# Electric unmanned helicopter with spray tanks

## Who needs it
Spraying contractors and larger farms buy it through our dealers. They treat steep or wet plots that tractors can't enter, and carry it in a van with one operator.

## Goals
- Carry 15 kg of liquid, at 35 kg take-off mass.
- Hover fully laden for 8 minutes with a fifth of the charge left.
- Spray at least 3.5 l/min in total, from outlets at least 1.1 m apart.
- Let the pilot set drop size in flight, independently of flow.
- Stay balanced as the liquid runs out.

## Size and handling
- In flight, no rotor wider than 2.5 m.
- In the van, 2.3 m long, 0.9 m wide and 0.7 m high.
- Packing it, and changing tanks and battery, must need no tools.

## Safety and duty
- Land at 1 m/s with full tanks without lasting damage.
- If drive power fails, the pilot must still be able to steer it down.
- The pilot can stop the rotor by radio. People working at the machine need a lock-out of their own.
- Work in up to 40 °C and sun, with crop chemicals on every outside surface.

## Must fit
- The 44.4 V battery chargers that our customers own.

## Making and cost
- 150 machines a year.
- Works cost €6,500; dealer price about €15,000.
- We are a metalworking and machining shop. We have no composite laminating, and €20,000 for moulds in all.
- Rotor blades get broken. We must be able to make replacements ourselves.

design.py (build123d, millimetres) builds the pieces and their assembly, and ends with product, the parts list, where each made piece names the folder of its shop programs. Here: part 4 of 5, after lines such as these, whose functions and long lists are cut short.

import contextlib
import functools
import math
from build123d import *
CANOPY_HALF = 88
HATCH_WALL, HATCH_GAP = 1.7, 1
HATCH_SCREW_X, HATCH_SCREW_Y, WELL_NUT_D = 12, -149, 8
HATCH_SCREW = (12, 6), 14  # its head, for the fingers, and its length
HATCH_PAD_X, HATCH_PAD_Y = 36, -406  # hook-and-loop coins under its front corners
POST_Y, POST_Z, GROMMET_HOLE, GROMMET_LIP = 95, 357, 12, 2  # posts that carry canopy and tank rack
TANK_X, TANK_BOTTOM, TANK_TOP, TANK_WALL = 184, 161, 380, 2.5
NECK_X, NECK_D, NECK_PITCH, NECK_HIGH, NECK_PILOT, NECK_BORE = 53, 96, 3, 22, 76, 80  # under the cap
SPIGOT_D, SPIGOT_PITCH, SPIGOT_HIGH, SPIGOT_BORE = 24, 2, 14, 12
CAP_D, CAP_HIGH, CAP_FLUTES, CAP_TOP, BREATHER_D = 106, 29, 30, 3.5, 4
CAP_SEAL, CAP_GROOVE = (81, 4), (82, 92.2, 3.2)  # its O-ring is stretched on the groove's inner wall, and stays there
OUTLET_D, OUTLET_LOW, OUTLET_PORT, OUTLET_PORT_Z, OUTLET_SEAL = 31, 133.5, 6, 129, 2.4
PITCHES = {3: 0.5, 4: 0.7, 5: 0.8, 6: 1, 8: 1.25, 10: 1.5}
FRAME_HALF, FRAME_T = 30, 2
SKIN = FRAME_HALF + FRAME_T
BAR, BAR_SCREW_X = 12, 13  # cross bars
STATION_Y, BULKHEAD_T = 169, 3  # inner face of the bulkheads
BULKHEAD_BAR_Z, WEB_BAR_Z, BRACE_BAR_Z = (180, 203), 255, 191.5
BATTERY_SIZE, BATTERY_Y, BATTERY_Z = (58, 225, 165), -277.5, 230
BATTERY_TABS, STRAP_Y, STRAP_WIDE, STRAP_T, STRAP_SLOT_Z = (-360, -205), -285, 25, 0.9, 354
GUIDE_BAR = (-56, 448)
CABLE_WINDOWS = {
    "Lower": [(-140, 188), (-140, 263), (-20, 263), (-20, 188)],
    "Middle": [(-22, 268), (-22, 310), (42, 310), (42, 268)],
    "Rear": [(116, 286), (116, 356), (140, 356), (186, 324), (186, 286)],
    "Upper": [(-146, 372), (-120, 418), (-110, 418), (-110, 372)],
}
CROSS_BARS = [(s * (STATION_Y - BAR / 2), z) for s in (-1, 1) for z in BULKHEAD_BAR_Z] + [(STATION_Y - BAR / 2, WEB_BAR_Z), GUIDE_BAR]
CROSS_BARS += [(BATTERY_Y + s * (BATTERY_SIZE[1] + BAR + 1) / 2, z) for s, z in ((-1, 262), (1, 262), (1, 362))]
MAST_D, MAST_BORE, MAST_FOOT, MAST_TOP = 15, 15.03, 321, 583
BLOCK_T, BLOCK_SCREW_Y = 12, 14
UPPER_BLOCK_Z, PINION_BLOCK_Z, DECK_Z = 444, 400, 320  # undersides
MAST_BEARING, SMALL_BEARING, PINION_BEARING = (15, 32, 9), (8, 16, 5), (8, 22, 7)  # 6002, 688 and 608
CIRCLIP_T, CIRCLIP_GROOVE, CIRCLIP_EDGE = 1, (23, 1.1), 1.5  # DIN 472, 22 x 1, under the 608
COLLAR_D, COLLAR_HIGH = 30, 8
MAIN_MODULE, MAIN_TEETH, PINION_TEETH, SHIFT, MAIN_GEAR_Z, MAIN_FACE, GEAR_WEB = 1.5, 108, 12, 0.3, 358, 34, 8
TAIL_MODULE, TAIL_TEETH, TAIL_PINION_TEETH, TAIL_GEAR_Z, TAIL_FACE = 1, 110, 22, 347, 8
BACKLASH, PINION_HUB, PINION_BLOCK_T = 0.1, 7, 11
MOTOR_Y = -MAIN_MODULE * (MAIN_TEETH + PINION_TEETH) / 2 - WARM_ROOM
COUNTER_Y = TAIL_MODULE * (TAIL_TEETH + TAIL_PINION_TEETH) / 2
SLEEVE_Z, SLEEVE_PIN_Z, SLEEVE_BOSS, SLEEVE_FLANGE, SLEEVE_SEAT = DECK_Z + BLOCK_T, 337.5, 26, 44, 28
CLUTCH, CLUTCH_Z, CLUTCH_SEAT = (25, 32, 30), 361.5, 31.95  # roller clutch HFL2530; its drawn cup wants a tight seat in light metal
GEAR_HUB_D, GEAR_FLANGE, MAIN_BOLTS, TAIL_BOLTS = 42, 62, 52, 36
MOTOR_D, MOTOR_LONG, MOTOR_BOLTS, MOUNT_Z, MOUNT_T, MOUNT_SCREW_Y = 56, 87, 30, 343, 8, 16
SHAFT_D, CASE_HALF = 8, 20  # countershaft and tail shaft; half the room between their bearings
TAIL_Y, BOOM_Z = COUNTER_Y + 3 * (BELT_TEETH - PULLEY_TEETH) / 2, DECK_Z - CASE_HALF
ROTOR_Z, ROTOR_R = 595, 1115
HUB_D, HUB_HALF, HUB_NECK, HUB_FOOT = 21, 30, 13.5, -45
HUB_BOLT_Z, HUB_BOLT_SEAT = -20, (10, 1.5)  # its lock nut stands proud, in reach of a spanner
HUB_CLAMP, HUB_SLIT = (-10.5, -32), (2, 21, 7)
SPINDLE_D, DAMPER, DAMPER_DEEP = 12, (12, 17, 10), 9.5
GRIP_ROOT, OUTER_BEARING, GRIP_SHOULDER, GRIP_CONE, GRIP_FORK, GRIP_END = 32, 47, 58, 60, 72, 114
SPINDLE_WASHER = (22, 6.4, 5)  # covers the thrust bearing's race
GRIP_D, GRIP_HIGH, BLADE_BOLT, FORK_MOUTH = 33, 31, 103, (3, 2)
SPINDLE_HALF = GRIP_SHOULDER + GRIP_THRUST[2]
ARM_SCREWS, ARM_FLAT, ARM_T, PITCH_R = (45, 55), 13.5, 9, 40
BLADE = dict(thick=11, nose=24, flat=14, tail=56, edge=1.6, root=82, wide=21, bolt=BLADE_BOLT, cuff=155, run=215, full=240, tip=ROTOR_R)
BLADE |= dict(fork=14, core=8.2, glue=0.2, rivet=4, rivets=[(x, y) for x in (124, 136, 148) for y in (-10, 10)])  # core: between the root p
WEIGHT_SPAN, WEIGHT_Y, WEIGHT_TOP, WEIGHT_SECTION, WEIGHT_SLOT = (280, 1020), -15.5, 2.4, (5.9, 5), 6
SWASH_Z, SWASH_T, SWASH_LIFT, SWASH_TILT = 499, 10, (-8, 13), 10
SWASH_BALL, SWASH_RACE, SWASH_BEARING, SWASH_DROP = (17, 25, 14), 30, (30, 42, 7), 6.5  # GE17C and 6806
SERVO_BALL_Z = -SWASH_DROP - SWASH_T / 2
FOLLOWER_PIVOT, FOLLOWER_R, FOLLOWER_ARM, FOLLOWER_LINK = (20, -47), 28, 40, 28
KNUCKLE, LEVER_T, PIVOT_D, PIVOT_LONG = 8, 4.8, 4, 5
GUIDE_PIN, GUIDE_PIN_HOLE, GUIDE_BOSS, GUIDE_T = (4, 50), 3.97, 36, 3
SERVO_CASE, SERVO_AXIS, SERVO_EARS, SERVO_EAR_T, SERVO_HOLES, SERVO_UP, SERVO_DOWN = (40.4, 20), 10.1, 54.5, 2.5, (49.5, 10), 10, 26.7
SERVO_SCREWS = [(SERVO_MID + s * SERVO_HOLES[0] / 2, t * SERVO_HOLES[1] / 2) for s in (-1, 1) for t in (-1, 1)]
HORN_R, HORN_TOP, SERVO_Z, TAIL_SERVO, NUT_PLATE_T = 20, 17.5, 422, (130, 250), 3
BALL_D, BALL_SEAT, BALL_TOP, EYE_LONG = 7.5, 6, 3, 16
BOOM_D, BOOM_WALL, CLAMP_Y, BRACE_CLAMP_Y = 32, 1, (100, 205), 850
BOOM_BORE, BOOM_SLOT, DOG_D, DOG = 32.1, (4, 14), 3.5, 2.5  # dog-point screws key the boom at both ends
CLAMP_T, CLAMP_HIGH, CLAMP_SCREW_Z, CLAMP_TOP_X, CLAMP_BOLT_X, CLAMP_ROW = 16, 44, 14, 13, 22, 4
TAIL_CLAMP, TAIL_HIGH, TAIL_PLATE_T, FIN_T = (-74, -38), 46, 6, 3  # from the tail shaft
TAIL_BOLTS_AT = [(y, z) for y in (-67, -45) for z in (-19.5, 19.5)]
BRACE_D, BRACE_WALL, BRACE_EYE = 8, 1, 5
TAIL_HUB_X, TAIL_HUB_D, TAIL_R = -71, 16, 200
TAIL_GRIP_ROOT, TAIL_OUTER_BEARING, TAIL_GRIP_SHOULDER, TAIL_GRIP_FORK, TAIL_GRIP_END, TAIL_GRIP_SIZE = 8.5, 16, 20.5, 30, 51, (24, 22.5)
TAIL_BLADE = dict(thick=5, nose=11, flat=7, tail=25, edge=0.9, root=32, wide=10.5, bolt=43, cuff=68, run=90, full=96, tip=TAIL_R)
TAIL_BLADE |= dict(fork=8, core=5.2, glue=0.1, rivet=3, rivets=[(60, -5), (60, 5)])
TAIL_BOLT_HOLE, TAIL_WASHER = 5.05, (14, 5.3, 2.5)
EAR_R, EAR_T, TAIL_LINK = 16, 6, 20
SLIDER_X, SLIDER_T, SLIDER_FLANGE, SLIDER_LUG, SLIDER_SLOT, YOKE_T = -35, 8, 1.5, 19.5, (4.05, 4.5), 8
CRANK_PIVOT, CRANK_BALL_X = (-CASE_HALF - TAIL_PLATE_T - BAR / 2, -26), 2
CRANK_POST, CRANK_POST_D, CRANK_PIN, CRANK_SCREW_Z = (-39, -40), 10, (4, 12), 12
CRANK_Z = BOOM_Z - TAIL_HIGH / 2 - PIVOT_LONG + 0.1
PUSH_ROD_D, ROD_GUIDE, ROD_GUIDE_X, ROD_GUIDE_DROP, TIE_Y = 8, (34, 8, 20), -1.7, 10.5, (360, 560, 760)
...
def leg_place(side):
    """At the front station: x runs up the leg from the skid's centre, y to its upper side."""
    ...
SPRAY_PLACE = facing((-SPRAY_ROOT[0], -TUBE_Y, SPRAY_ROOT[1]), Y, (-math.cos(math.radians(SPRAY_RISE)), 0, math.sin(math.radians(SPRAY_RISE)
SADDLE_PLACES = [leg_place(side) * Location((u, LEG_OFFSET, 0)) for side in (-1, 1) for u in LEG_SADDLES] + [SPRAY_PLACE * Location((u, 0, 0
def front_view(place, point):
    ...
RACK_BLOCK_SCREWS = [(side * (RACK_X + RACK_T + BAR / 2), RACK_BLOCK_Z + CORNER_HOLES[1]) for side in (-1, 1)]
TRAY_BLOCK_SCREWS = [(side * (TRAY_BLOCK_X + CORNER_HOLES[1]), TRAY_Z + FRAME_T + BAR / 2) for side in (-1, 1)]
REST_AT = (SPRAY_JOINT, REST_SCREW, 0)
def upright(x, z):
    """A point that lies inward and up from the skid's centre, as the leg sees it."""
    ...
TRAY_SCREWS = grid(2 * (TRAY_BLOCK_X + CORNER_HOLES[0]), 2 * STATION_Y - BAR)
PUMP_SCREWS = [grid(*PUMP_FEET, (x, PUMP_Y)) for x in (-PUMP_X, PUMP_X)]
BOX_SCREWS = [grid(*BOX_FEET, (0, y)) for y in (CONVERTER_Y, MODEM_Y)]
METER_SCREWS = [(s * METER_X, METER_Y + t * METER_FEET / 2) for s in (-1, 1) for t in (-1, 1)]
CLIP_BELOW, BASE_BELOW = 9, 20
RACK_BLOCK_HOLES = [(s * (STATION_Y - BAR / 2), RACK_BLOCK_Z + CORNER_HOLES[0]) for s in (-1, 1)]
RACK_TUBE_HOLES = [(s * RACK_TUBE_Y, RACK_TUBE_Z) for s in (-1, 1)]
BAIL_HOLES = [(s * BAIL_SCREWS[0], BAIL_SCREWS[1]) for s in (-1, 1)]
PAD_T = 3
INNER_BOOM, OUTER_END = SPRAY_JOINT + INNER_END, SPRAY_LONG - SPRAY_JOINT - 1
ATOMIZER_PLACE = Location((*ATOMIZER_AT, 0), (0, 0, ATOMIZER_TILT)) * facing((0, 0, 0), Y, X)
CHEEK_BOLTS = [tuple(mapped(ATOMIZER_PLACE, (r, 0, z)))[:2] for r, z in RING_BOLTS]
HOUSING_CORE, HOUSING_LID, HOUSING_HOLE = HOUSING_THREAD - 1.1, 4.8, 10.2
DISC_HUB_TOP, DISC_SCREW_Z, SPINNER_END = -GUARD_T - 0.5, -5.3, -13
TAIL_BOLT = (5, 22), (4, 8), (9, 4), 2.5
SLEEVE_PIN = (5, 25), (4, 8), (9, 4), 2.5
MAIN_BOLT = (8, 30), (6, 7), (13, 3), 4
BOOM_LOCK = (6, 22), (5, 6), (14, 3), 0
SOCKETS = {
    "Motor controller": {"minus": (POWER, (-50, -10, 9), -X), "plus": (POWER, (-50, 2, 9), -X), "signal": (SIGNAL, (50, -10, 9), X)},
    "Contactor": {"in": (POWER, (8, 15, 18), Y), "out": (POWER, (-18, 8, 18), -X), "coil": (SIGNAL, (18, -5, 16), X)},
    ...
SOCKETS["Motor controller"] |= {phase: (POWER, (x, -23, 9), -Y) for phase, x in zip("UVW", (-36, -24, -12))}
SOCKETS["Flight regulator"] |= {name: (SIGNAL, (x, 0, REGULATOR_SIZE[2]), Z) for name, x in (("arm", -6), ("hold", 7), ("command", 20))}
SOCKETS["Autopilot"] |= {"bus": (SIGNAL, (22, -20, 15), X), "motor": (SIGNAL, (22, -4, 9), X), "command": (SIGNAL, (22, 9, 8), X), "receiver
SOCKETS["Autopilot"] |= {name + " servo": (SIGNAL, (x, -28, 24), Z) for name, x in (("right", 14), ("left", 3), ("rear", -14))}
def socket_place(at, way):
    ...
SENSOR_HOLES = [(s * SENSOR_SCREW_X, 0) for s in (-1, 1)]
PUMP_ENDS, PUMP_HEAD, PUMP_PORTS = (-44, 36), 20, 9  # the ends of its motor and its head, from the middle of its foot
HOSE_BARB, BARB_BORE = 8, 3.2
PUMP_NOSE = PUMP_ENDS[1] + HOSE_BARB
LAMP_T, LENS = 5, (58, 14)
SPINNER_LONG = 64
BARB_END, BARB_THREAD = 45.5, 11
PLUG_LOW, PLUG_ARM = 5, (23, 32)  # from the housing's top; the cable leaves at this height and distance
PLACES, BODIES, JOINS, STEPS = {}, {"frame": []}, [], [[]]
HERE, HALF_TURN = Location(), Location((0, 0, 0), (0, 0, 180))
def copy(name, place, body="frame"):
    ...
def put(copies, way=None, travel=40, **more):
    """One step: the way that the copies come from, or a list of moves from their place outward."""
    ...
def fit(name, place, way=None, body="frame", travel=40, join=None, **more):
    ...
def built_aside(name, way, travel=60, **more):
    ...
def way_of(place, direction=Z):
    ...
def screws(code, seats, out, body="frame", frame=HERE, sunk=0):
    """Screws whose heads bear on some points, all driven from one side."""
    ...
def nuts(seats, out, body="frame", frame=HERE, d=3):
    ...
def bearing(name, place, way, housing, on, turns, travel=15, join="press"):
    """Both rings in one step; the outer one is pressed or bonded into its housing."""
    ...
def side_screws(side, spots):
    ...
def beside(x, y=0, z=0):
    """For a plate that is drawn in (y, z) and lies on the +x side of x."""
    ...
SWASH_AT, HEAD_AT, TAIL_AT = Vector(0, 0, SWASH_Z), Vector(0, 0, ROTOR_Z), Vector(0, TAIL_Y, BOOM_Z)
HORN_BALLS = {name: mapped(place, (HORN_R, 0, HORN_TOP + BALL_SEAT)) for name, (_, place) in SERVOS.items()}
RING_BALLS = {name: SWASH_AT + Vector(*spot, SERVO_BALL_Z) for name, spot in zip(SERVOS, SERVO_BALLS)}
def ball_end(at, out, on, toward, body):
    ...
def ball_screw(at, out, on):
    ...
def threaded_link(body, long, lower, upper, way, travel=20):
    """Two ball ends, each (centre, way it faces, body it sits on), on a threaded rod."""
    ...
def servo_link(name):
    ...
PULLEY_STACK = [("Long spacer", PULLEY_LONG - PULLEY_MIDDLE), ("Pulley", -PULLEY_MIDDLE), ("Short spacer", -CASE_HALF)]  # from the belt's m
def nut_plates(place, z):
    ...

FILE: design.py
def fit_horn(name, place):
    fit("Servo horn", place, way_of(place), name, 8)
    screws("ISO7380 M3x6", [Z * HORN_TOP], Z, name, place)


def fit_side_frame(name, side):
    """With its grommet strips, its canopy posts, and the nut plates of its outside servo, which are bonded to it."""
    plate = fit(name, beside(FRAME_HALF if side > 0 else -SKIN))
    for window in CABLE_WINDOWS:
        fit(window + " trim", PLACES[name][0], X * side, travel=10, join=("snap", plate))
    put(backing := nut_plates(SERVOS[OUTSIDE_SERVOS[side]][1], -FRAME_T - NUT_PLATE_T), X * -side)
    JOINS.extend([label, plate, "glue"] for label in backing)
    put([copy("Canopy post", facing((side * SKIN, y, POST_Z), X * side)) for y in (-POST_Y, POST_Y)], X * side)
    screws("ISO7380 M4x10", [(side * FRAME_HALF, y, POST_Z) for y in (-POST_Y, POST_Y)], X * -side)


def fit_outside_servos():
    for side, name in OUTSIDE_SERVOS.items():
        place = SERVOS[name][1]
        put([copy("Servo", place), copy("Servo output", place, name)], X * side)
        put([copy("Flanged screw", place * Location((*spot, SERVO_EAR_T))) for spot in SERVO_SCREWS], X * side, 9)
        fit_horn(name, place)


def fit_left_side():
    fit_side_frame("Side frame left", -1)
    for name in ("rear servo", "tail servo"):
        place = SERVOS[name][1]
        put([copy("Servo", place), copy("Servo output", place, name)], X)
        put(nut_plates(place, SERVO_EAR_T), X)
        screws("ISO7380 M3x8", [(*spot, -FRAME_T) for spot in SERVO_SCREWS], -Z, frame=place)
        fit_horn(name, place)
    spots = grid(*BOARD_HOLES, BOARD_AT)
    put([copy("Board spacer", facing((-SKIN, *spot), -X)) for spot in spots], -X)
    fit("Spray board", facing((-SKIN - BOARD_LIFT, *BOARD_AT), -X, -Y), -X)
    screws("ISO7380 M3x14", [(-SKIN - BOARD_LIFT - BOARD_T, *spot) for spot in spots], -X)
    nuts([(-FRAME_HALF, *spot) for spot in spots], X)
    servo_link("rear servo")


def counter(z):
    return Location((0, COUNTER_Y, z))


def mast_bolt(name, z, head, nut):
    """A shoulder screw across the mast, in reamed holes, with its lock nut; its plain shank fills both shear planes."""
    (_, shoulder), (_, reach) = SLEEVE_PIN[:2]
    fit(name, facing((head - shoulder, 0, z), X), X, "rotor", shoulder + reach + 2)
    nuts([(nut, 0, z)], -X, "rotor", d=4)


def fit_drive():
    with built_aside("upper block", X):
        block = fit("Bearing block", Location(Z * UPPER_BLOCK_Z))
        bearing("Mast bearing", Location(Z * (UPPER_BLOCK_Z + BLOCK_T - MAST_BEARING[2])), Z, block, "frame", "rotor")
    side_screws(-1, BLOCK_SCREWS)
    with built_aside("pinion block", X):
        block, seat = fit("Pinion block", facing(Z * (PINION_BLOCK_Z + PINION_BLOCK_T), -Z, X)), Vector(0, MOTOR_Y, PINION_BLOCK_Z + PINION_SUNK)
        bearing("Mast bearing", Location(Z * PINION_BLOCK_Z), -Z, block, "frame", "rotor")
        bearing("Pinion bearing", Location(seat), -Z, block, "frame", "motor")
        fit("Circlip", Location(seat - Z * CIRCLIP_T), -Z, travel=10, join=("snap", block))
    side_screws(-1, PINION_SCREWS)
    with built_aside("deck", X):
        deck = fit("Gear deck", Location(Z * DECK_Z))
        bearing("Mast bearing", Location(Z * (SLEEVE_Z - MAST_BEARING[2])), Z, deck, "frame", "rotor")
        bearing("Shaft bearing", counter(DECK_Z), -Z, deck, "frame", "countershaft")
    side_screws(-1, DECK_SCREWS)
    shaft = fit("Countershaft", counter(0), Z, "countershaft", 70)
    pinion_at = counter(TAIL_GEAR_Z - 1)
    fit("Tail pinion", pinion_at, Z, "countershaft", 20, ("glue", shaft))  # retaining compound
    screws("ISO4026 M3x4", [(FLAT_R + 4, 0, -PINION_HUB / 2)], X, "countershaft", pinion_at)
    for name, z in PULLEY_STACK[:2]:
        fit(name, counter(BOOM_Z + z), -Z, "countershaft", 50)
    pulley_screws(counter(BOOM_Z), "countershaft")
    collars = facing(Z * PINION_BLOCK_Z, -Z, X), Location(Z * (UPPER_BLOCK_Z + BLOCK_T))
    with built_aside("gear stack", [Y * -3, X * 130]):
        fit("Mast sleeve", HERE, body="rotor")
        fit("Tail gear", Location(Z * TAIL_GEAR_Z, (0, 0, 90)), Z, "rotor", 50)
        screws("ISO7380 M3x12", [(*spot, TAIL_GEAR_Z + TAIL_FACE) for spot in circle_of(TAIL_BOLTS, 4, 45)], Z, "rotor")
        with built_aside("main gear", Z):
            hub = fit("Gear hub", HERE, body="rotor")
            fit("Roller clutch", Location(Z * CLUTCH_Z), Z, "rotor", join=("press", hub))
            fit("Main gear", Location(Z * MAIN_GEAR_Z), Z, "rotor")
            screws("ISO7380 M4x14", [(*spot, WEB_Z + GEAR_WEB) for spot in circle_of(MAIN_BOLTS, 6)], Z, "rotor")
        fit("Mast collar", collars[0], Z, "rotor")
    fit("Mast", HERE, Z, "rotor", 150)
    mast_bolt("Sleeve pin", SLEEVE_PIN_Z, SLEEVE_BOSS / 2, -SLEEVE_BOSS / 2)
    fit("Mast collar", collars[1], Z, "rotor", 140)
    for place in collars:
        screws("ISO4026 M4x6", [(MAST_D / 2 + 6, 0, (COLLAR_HIGH + 1) / 2)], X, "rotor", place)
    with built_aside("motor", [Z * -10.3, Y * -7, X * 70]):
        face, in_mesh = Location((0, MOTOR_Y, MOUNT_Z)), Rot(0, 0, 180 / PINION_TEETH)
        fit("Motor mount", face)
        put([copy("Main motor stator", face), shaft := copy("Main motor rotor", face * in_mesh, "motor")], -Z, 70)
        screws("ISO4762 M4x16", [(*spot, MOUNT_T) for spot in circle_of(MOTOR_BOLTS, 4, 45)], Z, frame=face)
        pinion_at = Location((0, MOTOR_Y, MAIN_GEAR_Z - 1)) * in_mesh
        fit("Motor pinion", pinion_at, Z, "motor", 60, ("glue", shaft))  # retaining compound
        screws("ISO4026 M3x4", [(FLAT_R + 4, 0, -PINION_HUB / 2)], X, "motor", pinion_at)
    side_screws(-1, MOUNT_SCREWS)
    put([copy("Mount post", Location((*spot, DECK_Z + BLOCK_T))) for spot in MOUNT_POSTS], [Y * 10, X * 70])
    screws("ISO4762 M4x30", [(*spot, DECK_Z) for spot in MOUNT_POSTS], -Z)


def pulley_screws(middle, body):
    """The first goes into the shaft's flat."""
    for way, r in ((X, FLAT_R), (Y, SHAFT_D / 2)):
        screws("ISO4026 M4x4", [way * (r + 4) + Z * PULLEY_SCREW_Z], way, body, middle)


def clamp_place(y):
    return facing((0, y, BOOM_Z), -Y, X)


def close_frame():
    put([copy("Cross bar", Location((0, *spot))) for spot in CROSS_BARS] + [copy("Boom clamp", clamp_place(y)) for y in CLAMP_Y], X, 70)
    side_screws(-1, CROSS_BARS + UPPER_JAWS + LOWER_JAWS)
    fit("Battery tray", Location((0, BATTERY_Y, BATTERY_Z - FRAME_T)), X)
    with built_aside("right side", X, 90):
        fit_side_frame("Side frame right", 1)
        put([copy(name, beside(SKIN, *at)) for name, at in (("Motor controller", ESC_AT), ("Contactor", CONTACTOR_AT), ("Flight regulator", REGULATOR_AT))], X)
        screws("ISO7380 M3x8", [(FRAME_HALF, *spot) for spot in grid(*ESC_FEET, ESC_AT) + CONTACTOR_SCREWS + REGULATOR_SCREWS], -X)
        put([copy("P-clip", facing((SKIN, y, P_CLIP_Z), X, Z)) for y in P_CLIPS_Y], X)
        screws("ISO7380 M4x12", [(SKIN + 2 * P_CLIP_T, *spot) for spot in P_CLIP_SCREWS], X)
        nuts([(FRAME_HALF, *spot) for spot in P_CLIP_SCREWS], -X, d=4)
    side_screws(1, [spot for spot in FITTED_SCREWS + PLAIN_SCREWS if spot not in COUNTER_SCREWS])
    fit_outside_servos()
    tray = fit("Avionics tray", Location(Z * (BOOM_Z + CLAMP_HIGH / 2)), Y, travel=140)
    screws("ISO7380 M3x8", [(*spot, BOOM_Z + CLAMP_HIGH / 2 + FRAME_T) for spot in AVIONICS_SCREWS], Z)
    fit("Autopilot", Location((0, AUTOPILOT_Y, BOOM_Z + CLAMP_HIGH / 2 + FRAME_T)), [Z * 3, Y * 130], join=("glue", tray))  # on damping foam tape


# ---- Swashplate and head

ARMS = {"1": HERE, "2": HALF_TURN}
SPOOL_AT = Vector(0, GUIDE_BAR[0] - (BAR + GUIDE_T) / 2, SWASH_Z + SERVO_BALL_Z)
PITCH_BALLS = Y * -PITCH_R + SWASH_AT, Y * -PITCH_R + HEAD_AT
FOLLOWER_POINTS = [HEAD_AT + Vector(x, 0, z) for x, z in (FOLLOWER_PIVOT, follower_elbow(), (FOLLOWER_R, SWASH_Z - ROTOR_Z))]


def fit_swashplate():
    centre, face = Location(SWASH_AT), GUIDE_BAR[0] - BAR / 2
    fit("Swash guide", facing(Y * face, -Y, X), -Y)
    screws("ISO7380 M4x12", [(x, face - GUIDE_T, GUIDE_BAR[1]) for x in (-BAR_SCREW_X, BAR_SCREW_X)], -Y)
    with built_aside("swashplate", Z, 110):
        rotating = fit("Rotating ring", centre, body="rotating ring")
        put([race := copy("Swash race", centre, "rotating ring"), ball := copy("Swash ball", centre, "swash ball")], Z, 15)
        fit("Swash bush", centre * Location(Z * -SWASH_BUSH[2] / 2), Z, "swash ball", 20, ("glue", ball))  # retaining compound
        with built_aside("fixed ring", -Z, 15):
            fixed = fit("Fixed ring", centre, body="fixed ring")
            inner = bearing("Swash bearing", centre * Location(Z * (-SWASH_DROP - SWASH_BEARING[2])), Z, fixed, "fixed ring", "rotating ring", join="glue")
            fit("Guide pin", centre * facing((0, 10 - GUIDE_BOSS, SERVO_BALL_Z), -Y), -Y, "fixed ring", 15, ("press", fixed))
            fit("Guide spool", facing(SPOOL_AT, -Y), -Y, "guide spool", 20)
    JOINS.extend([[race, rotating, "press"], [inner, rotating, "glue"]])
    for name in OUTSIDE_SERVOS.values():
        servo_link(name)
    for name, ball in RING_BALLS.items():
        ball_screw(ball, way_of(SERVOS[name][1]), "fixed ring")


def thrust_bearing(name, place, grip, spindle):
    put([copy(name + " housing washer", place, grip), copy(name + " shaft washer", place, spindle)], way_of(place), 65)


def pivot(place, body):
    fit("Pivot screw", place, way_of(place), body, 12)


def fit_head():
    head = Location(HEAD_AT)
    with built_aside("head", Z, 45):
        hub = fit("Rotor hub", head, body="rotor")
        for turn in ARMS.values():
            fit("Damper ring", turn * head * beside(HUB_HALF - DAMPER_DEEP), way_of(turn, X), "rotor", 12)
        fit("Spindle", head * beside(0), X, "rotor", 100)
        for n, turn in ARMS.items():
            along, out, body = lambda x: turn * head * beside(x), way_of(turn, X), "grip " + n
            fit("Damper spacer", along(DAMPER_END), out, "rotor")
            with built_aside(body, out, 40):
                grip = fit("Blade grip", along(0), body=body)
                for x, way, travel in ((GRIP_ROOT, -out, 15), (OUTER_BEARING, out, 70)):
                    fit("Needle bearing", along(x), way, body, travel, ("press", grip))
                fit("Pitch arm", turn * head, way_of(turn, -Y), body)
                screws("ISO4762 M3x10", [(x, -ARM_PAD, 0) for x in ARM_SCREWS], -Y, body, turn * head)
            thrust_bearing("Grip thrust", along(GRIP_SHOULDER), body, "rotor")
            fit("Spindle washer", along(SPINDLE_HALF), out, "rotor", 55)
            screws("ISO4762 M6x16", [Z * SPINDLE_WASHER[2]], Z, "rotor", along(SPINDLE_HALF))
    JOINS.append([hub, "Mast-1", "clamp"])
    mast_bolt("Hub bolt", ROTOR_Z + HUB_BOLT_Z, HUB_NECK - HUB_BOLT_SEAT[1], -HUB_NECK)
    screws("ISO7380 M3x25", [(HUB_NECK, *HUB_CLAMP)], X, "rotor", head)
    for n, turn in ARMS.items():
        front, (lower, upper) = way_of(turn, -Y), (mapped(turn, ball) for ball in PITCH_BALLS)
        threaded_link("pitch link " + n, 80, (lower, front, "rotating ring"), (upper, front, "grip " + n), [front * 8, Z * 120])
        ball_screw(upper, front, "grip " + n)
        hinge, elbow, ball = (mapped(turn, point) for point in FOLLOWER_POINTS)
        link, down = "follower link " + n, (ball - elbow).normalized()
        with built_aside(link, front, 25):
            fit("Follower knuckle", facing(elbow, down, front.cross(down)), body=link)
            screws("ROD M3x14", [elbow + down * (KNUCKLE_LONG + 8)], down, link)
            ball_end(ball, front, "rotating ring", elbow, link)
        ball_screw(ball, front, "rotating ring")
        fit("Follower arm", turn * head * facing(Y * -(KNUCKLE / 2 + 0.1), -Y, X), front, "follower " + n, 20)
        pivot(facing(hinge + front * KNUCKLE / 2, front), "rotor")
        pivot(facing(elbow + front * KNUCKLE / 2, front), link)


def fit_root(name, size, place, blade, body):
    """Two plates are bonded on a blade's root, and riveted through it."""
    plates = [fit(name + " plate", place * facing(way * size["core"] / 2, way, X), way_of(place, way), body, join=("glue", blade)) for way in (Z, -Z)]
    put(rivets := [copy(name + " rivet", place * Location(spot), body) for spot in size["rivets"]], way_of(place), 20)
    JOINS.extend([rivet, plates[1], "stake"] for rivet in rivets)


def fit_blades():
    for n, turn in ARMS.items():
        head, body = turn * Location(HEAD_AT), "blade " + n
        with built_aside(body, way_of(turn, X), 40):
            wood = fit("Main blade", head, body=body)
            fit("Root bush", head * Location(X * BLADE_BOLT), Z, body, 20, ("glue", wood))
            fit_root("Root", BLADE, head, wood, body)
            for weight in ("Blade weight", "Trim weight"):
                fit(weight, head * Location((0, WEIGHT_Y, WEIGHT_TOP - WEIGHT_SECTION[1] / 2)), -Z, body, join=("glue", wood))
        fit("Blade bolt", head * Location((BLADE_BOLT, 0, GRIP_HIGH / 2 - MAIN_BOLT[0][1])), Z, "grip " + n)
        fit("Blade nut", head * facing((BLADE_BOLT, 0, -GRIP_HIGH / 2), -Z), -Z, "grip " + n, 12)


# ---- Tail

TAIL_HUB_AT = TAIL_AT + X * TAIL_HUB_X
TAIL_ARMS = {n: Location(TAIL_HUB_AT) * facing((0, 0, 0), Y * s, Z * s) for n, s in (("1", 1), ("2", -1))}
CRANK_AT, SLIDER_BALL = Vector(CRANK_PIVOT[0], TAIL_Y + CRANK_PIVOT[1], CRANK_Z), TAIL_AT + Vector(*CRANK_EYE, -SLIDER_LUG - BALL_SEAT)
LINK_SEAT = YOKE_SEAT + 0.1


def fit_boom():
    boom = fit("Tail boom", facing((0, BOOM_START, BOOM_Z), Y, X), Y, travel=140)
    dog = BOOM_BORE / 2 + 8 - DOG
    fit("Boom dog", facing((0, CLAMP_Y[0], BOOM_Z - dog), -Z), -Z, travel=10)
    fit("Boom clamp", clamp_place(BRACE_CLAMP_Y), Y, travel=460)
    screws("ISO4762 M4x35", [(CLAMP_BOLT_X, y + CLAMP_ROW, BOOM_Z - CLAMP_HIGH / 2) for y in (*CLAMP_Y, BRACE_CLAMP_Y)], -Z)
    JOINS.extend([boom, f"Boom clamp-{n}", "clamp"] for n in (1, 2, 3))
    top = Location((0, BRACE_CLAMP_Y - CLAMP_ROW, BOOM_Z + CLAMP_HIGH / 2))
    fit("Satellite receiver", top, Z)
    screws("ISO7380 M3x8", [(x, 0, FRAME_T) for x in (-CLAMP_TOP_X, CLAMP_TOP_X)], Z, frame=top)
    fit("Tail clamp", clamp_place(BOOM_END), Y, join=("glue", boom))
    fit("Boom dog", facing(TAIL_AT + Vector(dog, DOG_Y, 0), X), X, travel=10)
    tail, wall = Location(TAIL_AT), CASE_HALF + TAIL_PLATE_T
    for side in (-1, 1):
        with built_aside(f"tail plate {side:+}", X * side, 20):
            place = tail * facing(X * side * wall, X * -side, Y)
            plate = fit("Tail plate", place)
            bearing("Shaft bearing", place * Location(Z * (TAIL_PLATE_T - SMALL_BEARING[2])), X * -side, plate, "frame", "tail rotor")
            if side < 0:
                fit("Crank block", tail * Location(CRANK_PIVOT), -X)
                screws("ISO7380 M3x14", [(-CASE_HALF, *spot) for spot in CRANK_BLOCK_HOLES], X, frame=tail)
    fit("Tail fin", tail * beside(wall), X)
    screws("ISO4762 M3x60", [(-wall, *spot) for spot in TAIL_BOLTS_AT], -X, frame=tail)
    nuts([(wall + FIN_T, *spot) for spot in TAIL_BOLTS_AT], X, frame=tail)
    shaft = facing(TAIL_AT, -X, Z)
    for name, z in PULLEY_STACK[::-1]:
        fit(name, shaft * Location(Z * z), Y, "tail rotor")
    fit("Tail belt", counter(BOOM_Z), in_place="threaded")  # tensioned by sliding the boom in its clamps
    fit("Tail shaft", shaft, -X, "tail rotor", 60)
    pulley_screws(shaft, "tail rotor")
    fit("Short spacer", counter(BOOM_Z - CASE_HALF), -Z, "countershaft", 20)
    with built_aside("counter block", -Z, 120):
        block = fit("Counter block", counter(COUNTER_BLOCK_Z))
        bearing("Shaft bearing", counter(BOOM_Z - CASE_HALF - SMALL_BEARING[2]), Z, block, "frame", "countershaft")
    for side in (-1, 1):
        side_screws(side, COUNTER_SCREWS)
    for y in TIE_Y:
        fit("Cable tie", clamp_place(y), join=("tie", boom), in_place="tied")


def fit_tail_rotor():
    inner_face = TAIL_AT + X * SLIDER_X
    with built_aside("pitch slider", -X, 50):
        slider = fit("Pitch slider", facing(inner_face, -X, -Y), body="slider")
        bearing("Grip bearing", facing(inner_face - X * SLIDER_FLANGE, -X), X, slider, "slider", "yoke", join="glue")
        bush = fit("Slider bush", facing(inner_face, -X), X, "yoke")
        fit("Pitch yoke", facing(inner_face, -X, Z), -X, "yoke", join=("press", bush))
        fit("Slider ball", facing(SLIDER_BALL, -Z), -Z, "slider")
        ball_screw(SLIDER_BALL, -Z, "slider")
    fit("Bell crank", Location((0, TAIL_Y, CRANK_Z)), -Z, "bell crank", 20)
    pivot(facing(CRANK_AT + Z * (LEVER_T + 0.1), -Z), "frame")
    crank, top = Location((0, TAIL_Y, CRANK_Z)), CRANK_POST_LONG + 2 * LEVER_T
    with built_aside("crank lever", Z):
        upper = fit("Crank lever", crank * Location(Z * (top - LEVER_T)), body="bell crank")
        fit("Crank pin", crank * facing((*CRANK_EYE, top), -Z), -Z, "bell crank", 15, ("press", upper))
        fit("Crank post", crank * Location((*CRANK_POST, LEVER_T)), -Z, "bell crank")
        screws("ISO7380 M4x12", [(*CRANK_POST, top)], Z, "bell crank", crank)
    pivot(Location(CRANK_AT + Z * (top - LEVER_T - 0.1)), "frame")
    screws("ISO7380 M4x12", [(*CRANK_POST, 0)], -Z, "bell crank", crank)
    with built_aside("tail hub", -X, 30):
        fit("Tail hub", TAIL_ARMS["1"], body="tail rotor", join=("glue", "Tail shaft-1"))  # retaining compound
        for n, arm in TAIL_ARMS.items():
            along, out, body = lambda z: arm * Location(Z * z), way_of(arm), "tail grip " + n
            with built_aside(body, out, 20):
                grip = fit("Tail grip", arm, body=body)
                for z, way, travel in ((TAIL_GRIP_ROOT, -out, 15), (TAIL_OUTER_BEARING, out, 40)):
                    bearing("Tail bearing", along(z), way, grip, body, "tail rotor", travel)
            thrust_bearing("Tail thrust", along(TAIL_GRIP_SHOULDER), body, "tail rotor")
            fit("Tail washer", along(STUB_END), out, "tail rotor")
            screws("ISO7380 M5x10", [Z * (STUB_END + TAIL_WASHER[2])], Z, "tail rotor", arm)
            with built_aside("tail blade " + n, out, 25):
                flat = arm * facing((0, 0, 0), Y, Z)
                fit_root("Tail root", TAIL_BLADE, flat, fit("Tail blade", flat, body=body), body)
            fit("Tail blade bolt", arm * facing((0, TAIL_BOLT[0][1] - TAIL_GRIP_SIZE[1] / 2, TAIL_BLADE["bolt"]), -Y), way_of(arm, -Y), body, 32)
            nuts([(0, TAIL_GRIP_SIZE[1] / 2, TAIL_BLADE["bolt"])], Y, body, arm, 4)
    screws("ISO4026 M4x4", [X * (FLAT_R + 4)], X, "tail rotor", TAIL_ARMS["1"])
    for n, arm in TAIL_ARMS.items():
        fit("Tail link", arm * facing((EAR_R, 0, LINK_SEAT), Z, Y), way_of(arm, X), "tail link " + n, 15)
        pivot(arm * facing((EAR_R, 0, TAIL_GRIP_ROOT), -Z), "tail grip " + n)
        pivot(arm * Location((EAR_R, TAIL_LINK, YOKE_SEAT)), "yoke")
    (front, rear), faces = PUSH_ROD_ENDS, ((X, "tail servo"), (-Z, "bell crank"))
    along = (rear - front).normalized()
    with built_aside("push rod", [X * 1, Z * -3, Y * 130, Z * -60]):
        start = (front + rear - along * PUSH_ROD_LONG) / 2
        fit("Push rod", facing(start, along), body="push rod")
        guide = Location((0, BRACE_CLAMP_Y - CLAMP_ROW, BOOM_Z - (CLAMP_HIGH + ROD_GUIDE[2]) / 2))
        fit("Rod guide", guide, along, travel=450)
        for end, way, ball, other, face in ((start, -along, front, rear, faces[0]), (start + along * PUSH_ROD_LONG, along, rear, front, faces[1])):
            screws("ROD M3x14", [end + way * 7], way, "push rod")
            ball_end(ball, *face, other, "push rod")
    for ball, face in zip(PUSH_ROD_ENDS, faces):
        ball_screw(ball, *face)
    screws("ISO7380 M3x25", [(x, 0, -ROD_GUIDE[2] / 2) for x in (-CLAMP_TOP_X, CLAMP_TOP_X)], -Z, frame=guide)


# ---- Undercarriage

STATIONS = {"Front": HERE, "Rear": HALF_TURN}
OUTER_FACE = -STATION_Y - BULKHEAD_T


def station_screws(code, turn, spots, inside=False):
    screws(code, [(x, -STATION_Y if inside else OUTER_FACE, z) for x, z in spots], Y if inside else -Y, frame=turn)


def fit_saddles(turn, places):
    for place in places:
        along = way_of(place, X)
        saddle = turn * facing(place.position, along, along.cross(Y))
        fit("Saddle", saddle, way_of(turn, -Y))
        screws("ISO4762 M3x25", [(x, SADDLE_HIGH - TUBE_D / 2, 0) for x in (-SADDLE_SCREW, SADDLE_SCREW)], Y, frame=saddle)


def fit_braces():
    along = (BRACE_ENDS[1] - BRACE_ENDS[0]).normalized()
    for side in (-1, 1):
        fit("Boom brace", facing(BRACE_ENDS[0] - along * BRACE_EYE + X * side * (FRAME_HALF + BRACE_WALL), along, X), X * side, travel=20)
        side_screws(side, [tuple(end)[1:] for end in BRACE_ENDS])

def fit_bulkheads():
    feet = {-1: [], 1: []}
    for name, turn in STATIONS.items():
        out, rear = way_of(turn, -Y), name == "Rear"
        with built_aside(name.lower() + " bulkhead", [out * 8, Z * -120]):
            plate = fit(name + " bulkhead", turn * facing(Y * -STATION_Y, -Y, X))
            left = facing(Y * OUTER_FACE, Y, -X)
            for place in [left] + [facing(Y * -STATION_Y, -Y, X)] * (not rear):
                fit("Bulkhead trim", turn * place, out, travel=10, join=("snap", plate))
            blocks = [facing((side * TRAY_BLOCK_X, BAR / 2 - STATION_Y, TRAY_BLOCK_SCREWS[0][1]), X * side, Z) for side in (-1, 1)]
            put([copy("Corner block", turn * place) for place in blocks], -out)
            station_screws("ISO7380 M3x10", turn, TRAY_BLOCK_SCREWS)
            put([copy("Arm doubler", turn * facing(Y * (y - STATION_Y), Y * -side, X * side)) for side, y in ((1, BULKHEAD_T), (-1, 0))], -out)
            station_screws("ISO7380 M3x6", turn, both_sides(ARM_SCREWS_AT))
            if rear:
                fit("Cross bar", Location(BRACE_ENDS[0]), out)
                station_screws("ISO7380 M4x12", turn, [(x, BRACE_BAR_Z) for x in (-BAR_SCREW_X, BAR_SCREW_X)], True)
            else:
                fit("Range sensor", facing((0, OUTER_FACE, SENSOR_Z), -Y, X), out)
                station_screws("ISO7380 M3x8", turn, [(x, SENSOR_Z) for x, _ in SENSOR_HOLES], True)
        station_screws("ISO7380 M4x12", turn, [(x, z) for x in (-BAR_SCREW_X, BAR_SCREW_X) for z in BULKHEAD_BAR_Z + (WEB_BAR_Z,) * rear])
        if rear:
            fit_braces()
        for k, side in enumerate((-1, 1)):
            place = turn * leg_place(side)
            with built_aside(f"{name.lower()} leg {side:+}", out):
                feet[side * (-1 if rear else 1)].append(foot := fit("Skid foot", place))
                leg = fit("Leg", place * facing((LEG_FOOT, LEG_OFFSET, 0), X, Z), way_of(place, X), join=("glue", foot))
                fit("Tube plug", place * facing((LEG_TOP, LEG_OFFSET, 0), X), way_of(place, X), travel=12, join=("press", leg))
                screws("ISO4762 M3x25", [(LEG_PIN, LEG_OFFSET, -side * FOOT_T / 2)], Z * -side, frame=place)
                nuts([(LEG_PIN, LEG_OFFSET, side * FOOT_T / 2)], Z * side, frame=place)
            fit_saddles(turn, SADDLE_PLACES[2 * k : 2 * k + 2])
    for side in (-1, 1):
        ring = lambda y: facing((side * SKID_X, y - SKID_RING_LONG / 2, SKID_Z), Y)
        with built_aside(f"skid {side:+}", -Y, 470):
            skid = fit("Skid", Location(X * side * SKID_X))
            fit("Skid ring", ring(-SKID_RING_Y), Y, travel=490, join=("press", skid))
        JOINS.extend([skid, foot, "clamp"] for foot in feet[side])
        fit("Skid ring", ring(SKID_RING_Y), Y, travel=80, join=("press", skid))
        for end, out in (((SKID_FRONT, SKID_TIP), Z), ((SKID_REAR, SKID_Z), Y)):
            fit("Tube plug", facing((side * SKID_X, *end), out), out, travel=12, join=("press", skid))
    for turn in STATIONS.values():
        for side in (-1, 1):
            screws("ISO4762 M4x20", [upright(-FOOT_HALF, FOOT_SCREW_Z)], upright(-1, 0), frame=turn * leg_place(side))
    button = HALF_TURN * facing((STOP_AT[0], OUTER_FACE, STOP_AT[1]), -Y)
    fit("Stop button", button, Y)
    fit("Stop button nut", button * Location(Z * (-BULKHEAD_T - 4)), -Y, travel=23)
    fit("Rotor warning", HALF_TURN * facing((WARNING_AT[0], OUTER_FACE, WARNING_AT[1]), -Y, X), Y, join=("glue", "Rear bulkhead-1"))


BAR_AT = Vector(0, CLIP_SIZE[1] / 2 - STATION_Y, ANTENNA_BAR_Z)


def fit_plugs(*units):
    for name in units:
        for kind, at, way in SOCKETS[name].values():
            place = PLACES[name][0] * socket_place(at, way)
            fit(kind, place, way_of(place), travel=PLUGS[kind][2] + 1, join=("press", name + "-1"))  # held by its latch


def fit_equipment():
    fit_plugs("Motor controller", "Contactor", "Flight regulator", "Autopilot")
    top = TRAY_Z + FRAME_T
    with built_aside("pump tray", -Z, 70):
        fit("Pump tray", Location(Z * TRAY_Z))
        put([copy("Pump", Location((x, PUMP_Y, top))) for x in (-PUMP_X, PUMP_X)] + [copy(name, Location((0, y, top))) for name, y in (("Converter", CONVERTER_Y), ("Radio modem", MODEM_Y))], Z)
        put([copy("Flow meter", Location((x, METER_Y, top))) for x in (-METER_X, METER_X)], Z)
        screws("ISO7380 M3x8", [(*spot, TRAY_Z) for spots in PUMP_SCREWS + BOX_SCREWS + [METER_SCREWS] for spot in spots], -Z)
        fit("Height radar", facing((0, RADAR_Y, TRAY_Z), -Z, X), -Z)
        screws("ISO7380 M3x8", [(*spot, top) for spot in grid(*RADAR_FEET, (0, RADAR_Y))], Z)
        fit_plugs("Converter", "Radio modem", "Height radar")
    screws("ISO7380 M3x8", [(*spot, TRAY_Z) for spot in TRAY_SCREWS], -Z)
    with built_aside("antennas", -Z, 50):
        fit("Antenna bar", facing(BAR_AT - X * ANTENNA_BAR_HALF, X))
        for side in (-1, 1):
            for name, x in (("Bar clip", CLIP_X), ("Antenna base", ANTENNA_X)):
                fit(name, Location(BAR_AT + X * side * x), X * side, travel=100)
                screws("ISO4026 M4x4", [BAR_AT + Vector(side * x, ANTENNA_BAR_D / 2 + 4, 0)], Y)
            fit("Antenna", Location(BAR_AT + Vector(side * ANTENNA_X, 0, -BASE_BELOW)), -Z, travel=12)
    station_screws("ISO7380 M3x10", HERE, both_sides([(CLIP_X, z) for z in CLIP_SCREW_Z]))


# ---- Canopy, racks, spray booms and tanks


def fit_canopy():
    seat, normal = hatch_seat()
    halves = []
    for name, side in (("Canopy right", 1), ("Canopy left", -1)):
        with built_aside(name.lower(), [X * side * 14, Z * 4, X * side * 110]):
            halves.append(half := fit(name, HERE))
            for y in (-POST_Y, POST_Y):
                fit("Grommet", facing((side * CANOPY_HALF, y, POST_Z), X * side), X * side, travel=10, join=("snap", half))
            fit("Well nut", facing(seat + X * side * HATCH_SCREW_X, normal), normal, travel=15, join=("snap", half))
            at, out = (Vector(side * v.X, v.Y, v.Z) for v in on_skin((HATCH_PAD_X, HATCH_PAD_Y, ROTOR_Z), -Z))
            fit("Hatch pad", facing(at, out), out, join=("glue", half))  # its other half sticks to the hatch
    for at, out in clasp_seats():
        fit("Clasp", facing(at, out, X), out, travel=10, join=("snap", *halves))
    battery = fit("Battery", Location((0, BATTERY_Y, BATTERY_Z)), Z, travel=280)
    fit("Battery strap", facing(Y * STRAP_Y, -Y, X), join=("tie", battery, "Side frame left-1", "Side frame right-1"), in_place="tied")  # hook and loop
    fit("Battery plug", Location((0, BATTERY_PLUG_Y, BATTERY_Z + BATTERY_SIZE[2] - BATTERY_SOCKET)), Z, travel=120, join=("press", battery))  # held by its sprung pins
    fit("Hatch", Location(HATCH_PLANE), HATCH_PLANE.z_dir)
    tab = facing(seat + normal * (HATCH_GAP + HATCH_WALL), normal, X)
    fit("Hatch tab", tab, normal)
    put([copy("Hatch screw", tab * Location((x, 0, 2))) for x in (-HATCH_SCREW_X, HATCH_SCREW_X)], normal, HATCH_SCREW[1] + 1)


def fit_racks():
    for name, turn in zip(("right", "left"), STATIONS.values()):
        out, face = way_of(turn, X), RACK_X + RACK_T
        fit("Rack pad", turn * beside(RACK_X - PAD_T), out, travel=10)
        with built_aside(name + " rack", [out * 0.5, Z * 20, out * 200]):
            plate = fit("Rack plate", turn * beside(RACK_X))
            put([copy("Rack bar", turn * beside(face, *spot)) for spot in RACK_TUBE_HOLES], out)
            screws("ISO7380 M4x10", [(RACK_X, *spot) for spot in RACK_TUBE_HOLES], -X, frame=turn)
            put([copy("Corner block", turn * Location((face + BAR / 2, y, RACK_BLOCK_Z))) for y, _ in RACK_BLOCK_HOLES], out)
            screws("ISO7380 M3x8", [(RACK_X, *spot) for spot in RACK_BLOCK_HOLES], -X, frame=turn)
            for y in (-BUMPER_Y, BUMPER_Y):
                fit("Bumper", turn * facing((face, y, BUMPER_Z), -X), out, join=("glue", plate))
            fit("Bail block", turn * facing((BAIL_X, 0, BAIL_Z), -Y, X), out)
            screws("ISO7380 M3x10", [(RACK_X, *spot) for spot in BAIL_HOLES], -X, frame=turn)
        screws("ISO7380 M4x10", [(face, y, POST_Z) for y in (-POST_Y, POST_Y)], X, frame=turn)
        outer = fit("Outer rack plate", turn * beside(OUTER_RACK_X), Z, travel=90)
        screws("ISO7380 M4x10", [(OUTER_RACK_X + RACK_T, *spot) for spot in RACK_TUBE_HOLES], X, frame=turn)
        fit("Rotor warning", turn * beside(OUTER_RACK_X + RACK_T, 0, WARNING_Z), out, join=("glue", outer))
    for turn in STATIONS.values():
        station_screws("ISO7380 M3x10", turn, RACK_BLOCK_SCREWS)


BOOM_PIVOTS, BOOM_TIPS = ({name.lower(): turn * SPRAY_PLACE * Location(X * u) for name, turn in STATIONS.items()} for u in (SPRAY_JOINT, SPRAY_LONG))


def fit_atomizer(name, tip):
    axis, boom, disc = tip * ATOMIZER_PLACE, name + " boom", name + " disc"
    at, up = lambda z: axis * Location(Z * z), way_of(axis)
    with built_aside(name + " atomizer", way_of(tip, X), 60):
        guard = fit("Atomizer guard", axis, body=boom)
        fit("Lip seal", at(-GUARD_T), -up, boom, join=("press", guard))
        fit("Housing seal", at(1), up, boom, 10)
        put([copy("Atomizer motor stator", at(GUARD_SPIGOT), boom), copy("Atomizer motor rotor", at(GUARD_SPIGOT), disc)], up)
        put([copy("Sealing screw", axis * facing((*spot, -GUARD_T), -Z), boom) for spot in circle_of(SPINNER_BOLTS, 2, 90)], -up, 15)
        ring = fit("Atomizer ring", axis, up, boom, 75)
        fit("Socket seal", at((GUARD_SPIGOT + SPINNER_LONG + HOUSING_HIGH - HOUSING_LID) / 2), up, boom, 20)
        housing = fit("Atomizer housing", axis, up, boom, 90)
        fit("Panel nut", at(HOUSING_HIGH), up, boom)
        fit("Angled plug", at(HOUSING_HIGH), up, boom)
        fit("Disc hub", axis, -up, disc)
        screws("ISO4026 M3x4", [(SPINNER_SHAFT / 2 + 4, 0, DISC_SCREW_Z)], X, disc, axis)
        valve = fit("Feed valve", axis * Location(X * FEED_R), up, boom)
        fit("Thin nut M5", axis * facing((FEED_R, 0, -GUARD_T), -Z, Y), -up, boom, 10)
        fit("Feed tube", axis * Location(X * FEED_R), -up, boom, 10, ("glue", valve))  # retaining compound
        fit("Spray disc", axis, -up, disc)
        for side in (-1, 1):
            fit("Atomizer cheek", tip * Location(Z * (side * (SOCKET_T + CHEEK_T) - CHEEK_T) / 2), way_of(tip, Z * side), boom)
        cheek_bolts(tip, CHEEK_BOLTS, boom)
    JOINS.append([housing, ring, "clamp"])
    cheek_bolts(tip, SOCKET_BOLTS, boom)


def cheek_bolts(tip, spots, body):
    screws("ISO7380 M3x30", [(*spot, -SOCKET_T / 2 - CHEEK_T) for spot in spots], -Z, body, tip)
    nuts([(*spot, SOCKET_T / 2 + CHEEK_T) for spot in spots], Z, body, tip)


def fit_spray_booms():
    for (name, tip), turn in zip(BOOM_TIPS.items(), STATIONS.values()):
        root, joint, out, boom = turn * SPRAY_PLACE, BOOM_PIVOTS[name], way_of(turn, -Y), name + " boom"
        along, up, half = way_of(root, X), way_of(root, Y), JOINT_SIZE[1] / 2
        fit("Boom rest", joint * facing((0, 0, 0), X, -Z), up)
        station_screws("ISO7380 M3x8", turn, [front_view(SPRAY_PLACE, REST_AT)])
        with built_aside(boom, out):
            inner = fit("Inner boom", root * facing((0, 0, 0), X))
            fit("Boom sleeve", root * facing(X * ROOT_SLEEVE_AT, X), -along, travel=80, join=("glue", inner))
            fit("Boom collar", joint * facing(X * -JOINT_SIZE[0] / 2, -X), along, travel=45, join=("glue", inner))
            fit("Boom joint", joint, along, travel=35)
            screws("ISO4026 M4x6", [(x, -half, 0) for x in JOINT_SCREWS], -Y, frame=joint)
            fit("Cable bush", root * facing((0, 0, 0), -X), -along, travel=10, join=("press", inner))
            outer = fit("Outer boom", joint * facing((0, 0, 0), X, Z), along, boom, 60)
            for side in (-1, 1):
                fit("Trunnion", joint * facing(Y * side * (half - 0.1), Y * side), up * side, travel=10)
            fit("Boom lock", joint * facing((LOCK_AT[0], BOOM_LOCK[0][1] - half, LOCK_AT[1]), -Y), -up, name + " lock", 30)
            lamp = joint * facing(Z * JOINT_FRONT, -Z, X)
            put([copy("Lamp", lamp), copy("Lamp lens", lamp)], out)
            screws("ISO7380 M3x10", [(*spot, LAMP_T) for spot in grid(*LAMP_SCREWS)], Z, frame=lamp)
            socket = fit("Boom socket", tip, along, boom, join=("glue", outer))
            fit("Cable bush", tip * facing(X * SOCKET_NOSE, X), along, boom, 10, ("press", socket))
        fit_saddles(turn, SADDLE_PLACES[4:])
        fit_atomizer(name, tip)


def fit_tanks():
    for n, turn in enumerate(STATIONS.values(), 1):
        place, out = turn * Location(X * TANK_X), way_of(turn, X)
        with built_aside(f"tank {n}", [Z * 32, out * 22 + Z * 12, Z * 48, out * 175]):
            tank = fit("Tank", place)
            rim = TANK_TOP + NECK_HIGH
            fit("Filler neck", place * Location((NECK_X, 0, TANK_TOP)), [Z * 8, out * 110], join=("weld", tank))  # spin-welded
            with built_aside(f"filler cap {n}", [Z * (CAP_SEAT + 1.5), out * 110]):
                cap = fit("Filler cap", place * Location((NECK_X, 0, rim - CAP_SEAT)))
                fit("Filler seal", place * Location((NECK_X, 0, rim + CAP_GROOVE[2] / 2)), -Z, join=("press", cap))
                fit("Breather valve", place * Location((NECK_X, 0, rim - CAP_SEAT + CAP_HIGH)), Z, travel=12, join=("snap", cap))
            fit("Outlet neck", place * facing(Z * TANK_BOTTOM, -Z), -Z, join=("weld", tank))  # spin-welded
            fit("Strainer", place * Location(Z * (TANK_BOTTOM - SPIGOT_HIGH - OUTLET_SEAL)), -Z, travel=50)
            fit("Outlet seal", place * Location(Z * (TANK_BOTTOM - SPIGOT_HIGH - OUTLET_SEAL / 2)), -Z)
            fit("Outlet cap", place * Location(Z * OUTLET_LOW), -Z)
            fit("Tank coupling", place * Location(Z * OUTLET_LOW), -Z, travel=20)  # with thread sealant
        JOINS.extend([tank, f"Rack bar-{2 * n - k}", "rests"] for k in (0, 1))
        back = turn * Location((BAIL_X, 0, BAIL_Z))
        fit("Tank bail", back, Z, travel=110)
        fit("Bail keeper", back * facing((0, 0, 0), -Y, X), Z)
        fit("Bail knob", back * Location((KNOB_X, 0, BAIL_D / 2 + KEEPER_HIGH)), Z)


def lay_out():
    for stage in (fit_left_side, fit_drive, close_frame, fit_swashplate, fit_head, fit_boom, fit_tail_rotor, fit_bulkheads, fit_equipment):
        stage()
    for stage in (fit_canopy, fit_racks, fit_spray_booms, fit_tanks, fit_blades):
        stage()


def copies(name, piece):
    return [place * piece for place in PLACES[name]]


# ---- Axes


def joint(name, kind, on, moves, at, axis, **more):
    return {"name": name, "type": kind, "on": on, "moves": moves, "at": list(Vector(at)), "axis": list(Vector(axis)), **more}


def loop(first, second, at, axis=Z, **more):
    return {"between": [first, second], "at": list(Vector(at)), "axis": list(Vector(axis)), **more}


SERVO_SWING, TAIL_SWING, TAIL_PITCH, BLADE_PITCH, BLADE_FOLD = [-30, 50], [-26, 26], [-25, 25], [-12, 20], [-110, 110]
LOCK_TURNS = JOINT_SIZE[1] / PITCHES[BOOM_LOCK[1][0]]
MAIN_RATIO, TAIL_RATIO = MAIN_TEETH / PINION_TEETH, TAIL_TEETH / TAIL_PINION_TEETH


def mechanism():
    """The joints, and the loops that the links close."""
    joints = [
        joint("main rotor", "hinge", "frame", "rotor", HEAD_AT, -Z),
        joint("motor", "hinge", "frame", "motor", (0, MOTOR_Y, MOUNT_Z), -Z),
        joint("countershaft", "hinge", "frame", "countershaft", (0, COUNTER_Y, BOOM_Z), -Z),
        joint("tail rotor", "hinge", "frame", "tail rotor", TAIL_AT, X),
        joint("swash lift", "slide", "rotor", "swash ball", SWASH_AT, Z, range=list(SWASH_LIFT)),
        joint("swash tilt", "ball", "swash ball", "rotating ring", SWASH_AT, Z, range=[-SWASH_TILT, SWASH_TILT]),
        joint("swash bearing", "hinge", "rotating ring", "fixed ring", SWASH_AT, Z),
        joint("guide spool", "slide", "fixed ring", "guide spool", SPOOL_AT, Y, range=[-3, 3]),
        joint("tail slide", "slide", "tail rotor", "yoke", TAIL_AT + X * SLIDER_X, X, range=[-7, 7]),
        joint("slider bearing", "hinge", "yoke", "slider", TAIL_AT + X * SLIDER_X, X),
        joint("bell crank", "hinge", "frame", "bell crank", CRANK_AT, Z, range=[-16, 16]),
        joint("push rod", "ball", "tail servo", "push rod", PUSH_ROD_ENDS[0], X),
    ]
    loops = [
        loop("frame", "guide spool", SPOOL_AT, Y, type="slot", along=list(Z)),
        loop("bell crank", "slider", SLIDER_BALL, Y, type="slot", along=list(Z)),
        loop("push rod", "bell crank", PUSH_ROD_ENDS[1], type="ball"),
    ]
    for name, (_, place) in SERVOS.items():
        lifts = way_of(place, X).cross(Z) if name in RING_BALLS else X  # a swash servo's horn rises as it turns about this
        joints.append(joint(name, "hinge", "frame", name, place.position, lifts, range=SERVO_SWING if name in RING_BALLS else TAIL_SWING))
    for name, ball in RING_BALLS.items():
        joints.append(joint(name + " link", "ball", name, name + " link", HORN_BALLS[name], X))
        loops.append(loop(name + " link", "fixed ring", ball, type="ball"))
    for n, turn in ARMS.items():
        (lower, upper), (hinge, elbow, ball) = ([mapped(turn, p) for p in points] for points in (PITCH_BALLS, FOLLOWER_POINTS))
        joints.append(joint("blade pitch " + n, "hinge", "rotor", "grip " + n, HEAD_AT, way_of(turn, -X), range=BLADE_PITCH))
        joints.append(joint("pitch link " + n, "ball", "rotating ring", "pitch link " + n, lower, Y))
        joints.append(joint("follower " + n, "hinge", "rotor", "follower " + n, hinge, Y))
        joints.append(joint("follower elbow " + n, "hinge", "follower " + n, "follower link " + n, elbow, Y))
        bolt = HEAD_AT + way_of(turn, X) * BLADE_BOLT
        joints.append(joint("blade lag " + n, "hinge", "grip " + n, "blade " + n, bolt, Z, range=BLADE_FOLD, holds_by=[f"Root plate-{2 * int(n)}", "Blade grip-" + n]))
        loops += [loop("pitch link " + n, "grip " + n, upper, type="ball"), loop("follower link " + n, "rotating ring", ball, type="ball")]
    for n, arm in TAIL_ARMS.items():
        joints.append(joint("tail pitch " + n, "hinge", "tail rotor", "tail grip " + n, TAIL_HUB_AT, way_of(arm), range=TAIL_PITCH))
        joints.append(joint("tail link " + n, "hinge", "yoke", "tail link " + n, mapped(arm, (EAR_R, TAIL_LINK, LINK_SEAT)), Y))
        loops.append(loop("tail link " + n, "tail grip " + n, mapped(arm, (EAR_R, 0, LINK_SEAT)), Y))
    for n, (name, tip) in enumerate(BOOM_TIPS.items(), 1):
        fold, axis, drawn = BOOM_PIVOTS[name], tip * ATOMIZER_PLACE, round(360 * LOCK_TURNS)
        joints.append(joint(name + " lock", "screw", "frame", name + " lock", mapped(fold, (LOCK_AT[0], 0, LOCK_AT[1])), way_of(fold, -Y), pitch=PITCHES[BOOM_LOCK[1][0]], range=[0, drawn], comes_out=True))
        joints.append(joint(name + " fold", "hinge", "frame", name + " boom", fold.position, way_of(fold, -Y), range=[0, BOOM_FOLD], after={name + " lock": drawn}, holds_by=[f"Boom lock-{n}", f"Outer boom-{n}"]))
        joints.append(joint(name + " atomizer", "hinge", name + " boom", name + " disc", axis.position, way_of(axis, -Z)))
    return joints, loops


# ---- Cables and hoses


def cable(d, points, finish="black rubber", boom=None, beyond=()):
    """Through some points of the frame, then of a folding boom; each lies along the line between its neighbours."""
    bodies, points = ["frame"] * len(points) + [boom] * len(beyond), [Vector(p) for p in (*points, *beyond)]
    ways = [(after - before).normalized() for before, after in zip(points[:1] + points[:-1], points[1:] + points[-1:])]
    return {"d": d, "finish": finish, "through": [[body, list(p), list(way)] for body, p, way in zip(bodies, points, ways)]}


def from_plug(unit, socket):
    """The first two points of a lead."""
    kind, at, way = SOCKETS[unit][socket]
    _, long, deep = PLUGS[kind]
    return [mapped(PLACES[unit][0], Vector(at) + way * (long - deep + run)) for run in (0, 2)]


def to_plug(unit, socket):
    return from_plug(unit, socket)[::-1]


def into_boom(turn, offset, front):
    """From behind a bulkhead, through its window and in a loop into the spray boom's root; the front loop passes beside the range sensor's beam."""
    v, w = offset
    if front:
        near = [(-30 + 2 * v + w, -150, 163 + w), (-29 + 2 * v, -172, 155 + 1.5 * w), (-31 + 2 * v, -200, 159 + w), (-32 + 2 * v, -219 + w, 178), (-27 + v + w, -214 + w, 199 + v), (-28 + w, -194 + w, 206 + v), (-37, -182 + 1.3 * w, 205 + v)]
    else:
        near = [(-14 + 2 * v + w, -150, 160 + w), (-14 + 2 * v, -172, 157 + 1.5 * w), (-10 + 2 * v, -196 + w, 168), (-6 + 2 * v, -198 + w, 188), (-22, -187 + w, 204 + v)]
    return [mapped(turn, p) for p in near] + [mapped(turn * SPRAY_PLACE, (u, v, w)) for u in (-4 if front else -8, 20, 120, INNER_BOOM - 16, INNER_BOOM - 4)]


def spray_lines(name, turn, side):
    """The hoses and cables of one spray boom; side is that of its tank and pump."""
    root, tip, boom, front = turn * SPRAY_PLACE, BOOM_TIPS[name], name + " boom", side < 0
    axis = tip * ATOMIZER_PLACE
    along_boom = lambda offset: [mapped(root, (u, *offset)) for u in (SPRAY_JOINT + NOTCH_END + 6, 300, SPRAY_LONG - 40, SPRAY_LONG + 6)]
    port = lambda x: [(side * (PUMP_X + x), PUMP_Y + PUMP_NOSE + y, PUMP_Z) for y in (0, 9)]
    meter_top = TRAY_Z + FRAME_T + METER_SIZE[2]
    meter = lambda x: [(side * (METER_X + x), METER_Y - METER_SIZE[1] / 2 - HOSE_BARB - y, meter_top - 8) for y in (0, 9)]
    slack = [(128, 0, OUTLET_PORT_Z), (113, 5, 129), (80, 26, 132), (59, 30, 136), (42, 19, 141)]
    suction = [(side * x, y, z) for x, y, z in [(TANK_X - BARB_END, 0, OUTLET_PORT_Z), *slack]] + port(PUMP_PORTS)[::-1]
    to_station = [(-39, 65, 135), (-29, 33, 154), (-23, 6, 171), (-22, -20, 178), (-22, -60, 178), (-25, -118, 167)] if front else [(40, 72, 135), (34, 64, 151), (24, 73, 166), (14, 106, 171)]
    hose, lead, lamp = (-2.6, 0), (2.6, 2.2), (2.6, -2.2)
    feed = [mapped(tip, (20, -1, 2.5)), *(mapped(axis, p) for p in ((-12, -18, 37), (-3, -34, 26), (16, -34, 13), (FEED_R, -24, 7), (FEED_R, -10, 7)))]
    high = HOUSING_HIGH + PLUG_ARM[0]
    loop_ = [mapped(tip, p) for p in ((17, 4, 1.5), (21, 13, 0), (11, 22, 0), (-4, 27, 0), (-18, 40, 0))] + [mapped(axis, (-PLUG_ARM[1] - run, 0, high - drop)) for run, drop in ((9, 2), (0, 0))]
    from_board = lambda y: [(-46, y, BOARD_AT[1] - 26), (-45, y, 256), (-31, y, 243), (-19, y, 226)]
    between = lambda k: [(-22 + 4 * k, -132, 188)] if front else [(-6, -104, 210)] * (1 - k) + [(-2 - 6 * k, -40, 208), (4 - 4 * k, 10, 208), (6 + 2 * k, 60, 178 + 5 * k), (12 - 4 * k, 120, 163 + 4 * k)]
    pump_y, disc_y, lamp_y = (-97, -112, -130) if front else (-66, -81, -124)  # their terminals
    pulses = [(side * METER_X, METER_Y, meter_top + z) for z in (0, 8)] + [(side * 26, 100, 172), (side * 4 - 14, 40, 180), (side * 2 - 20, -12, 208), (-30, side * 3 - 41, 255), (-52, side * 3 - 43, 269), (-62, side * 4 - 56, 286), (-57, side * 6 - 72, 300), (-46, side * 6 - 76, 304)]
    return [
        cable(6, suction, "#303032 rubber"),
        cable(6, port(-PUMP_PORTS) + [(side * 22, 20, 142), (side * 27, 59, 133)] + meter(-METER_PORTS)[::-1], "#303032 rubber"),
        cable(6, meter(METER_PORTS) + to_station + into_boom(turn, hose, front), "#303032 rubber", boom, along_boom(hose) + feed),
        cable(3.5, from_board(disc_y) + between(1) + into_boom(turn, lead, front), boom=boom, beyond=along_boom(lead) + loop_),
        cable(2.5, from_board(lamp_y) + between(0) + into_boom(turn, lamp, front) + [mapped(BOOM_PIVOTS[name], p) for p in ((-16, 2.6, -3), (-11.5, 2.6, -6), (-10, 2.6, JOINT_FRONT))]),
        cable(3.5, from_board(pump_y) + [(side * 14, -84, 200), (side * PUMP_X, -78, 178), (side * PUMP_X, -78, PUMP_Z + PUMP_D / 2)]),
        cable(2.5, pulses),
    ]
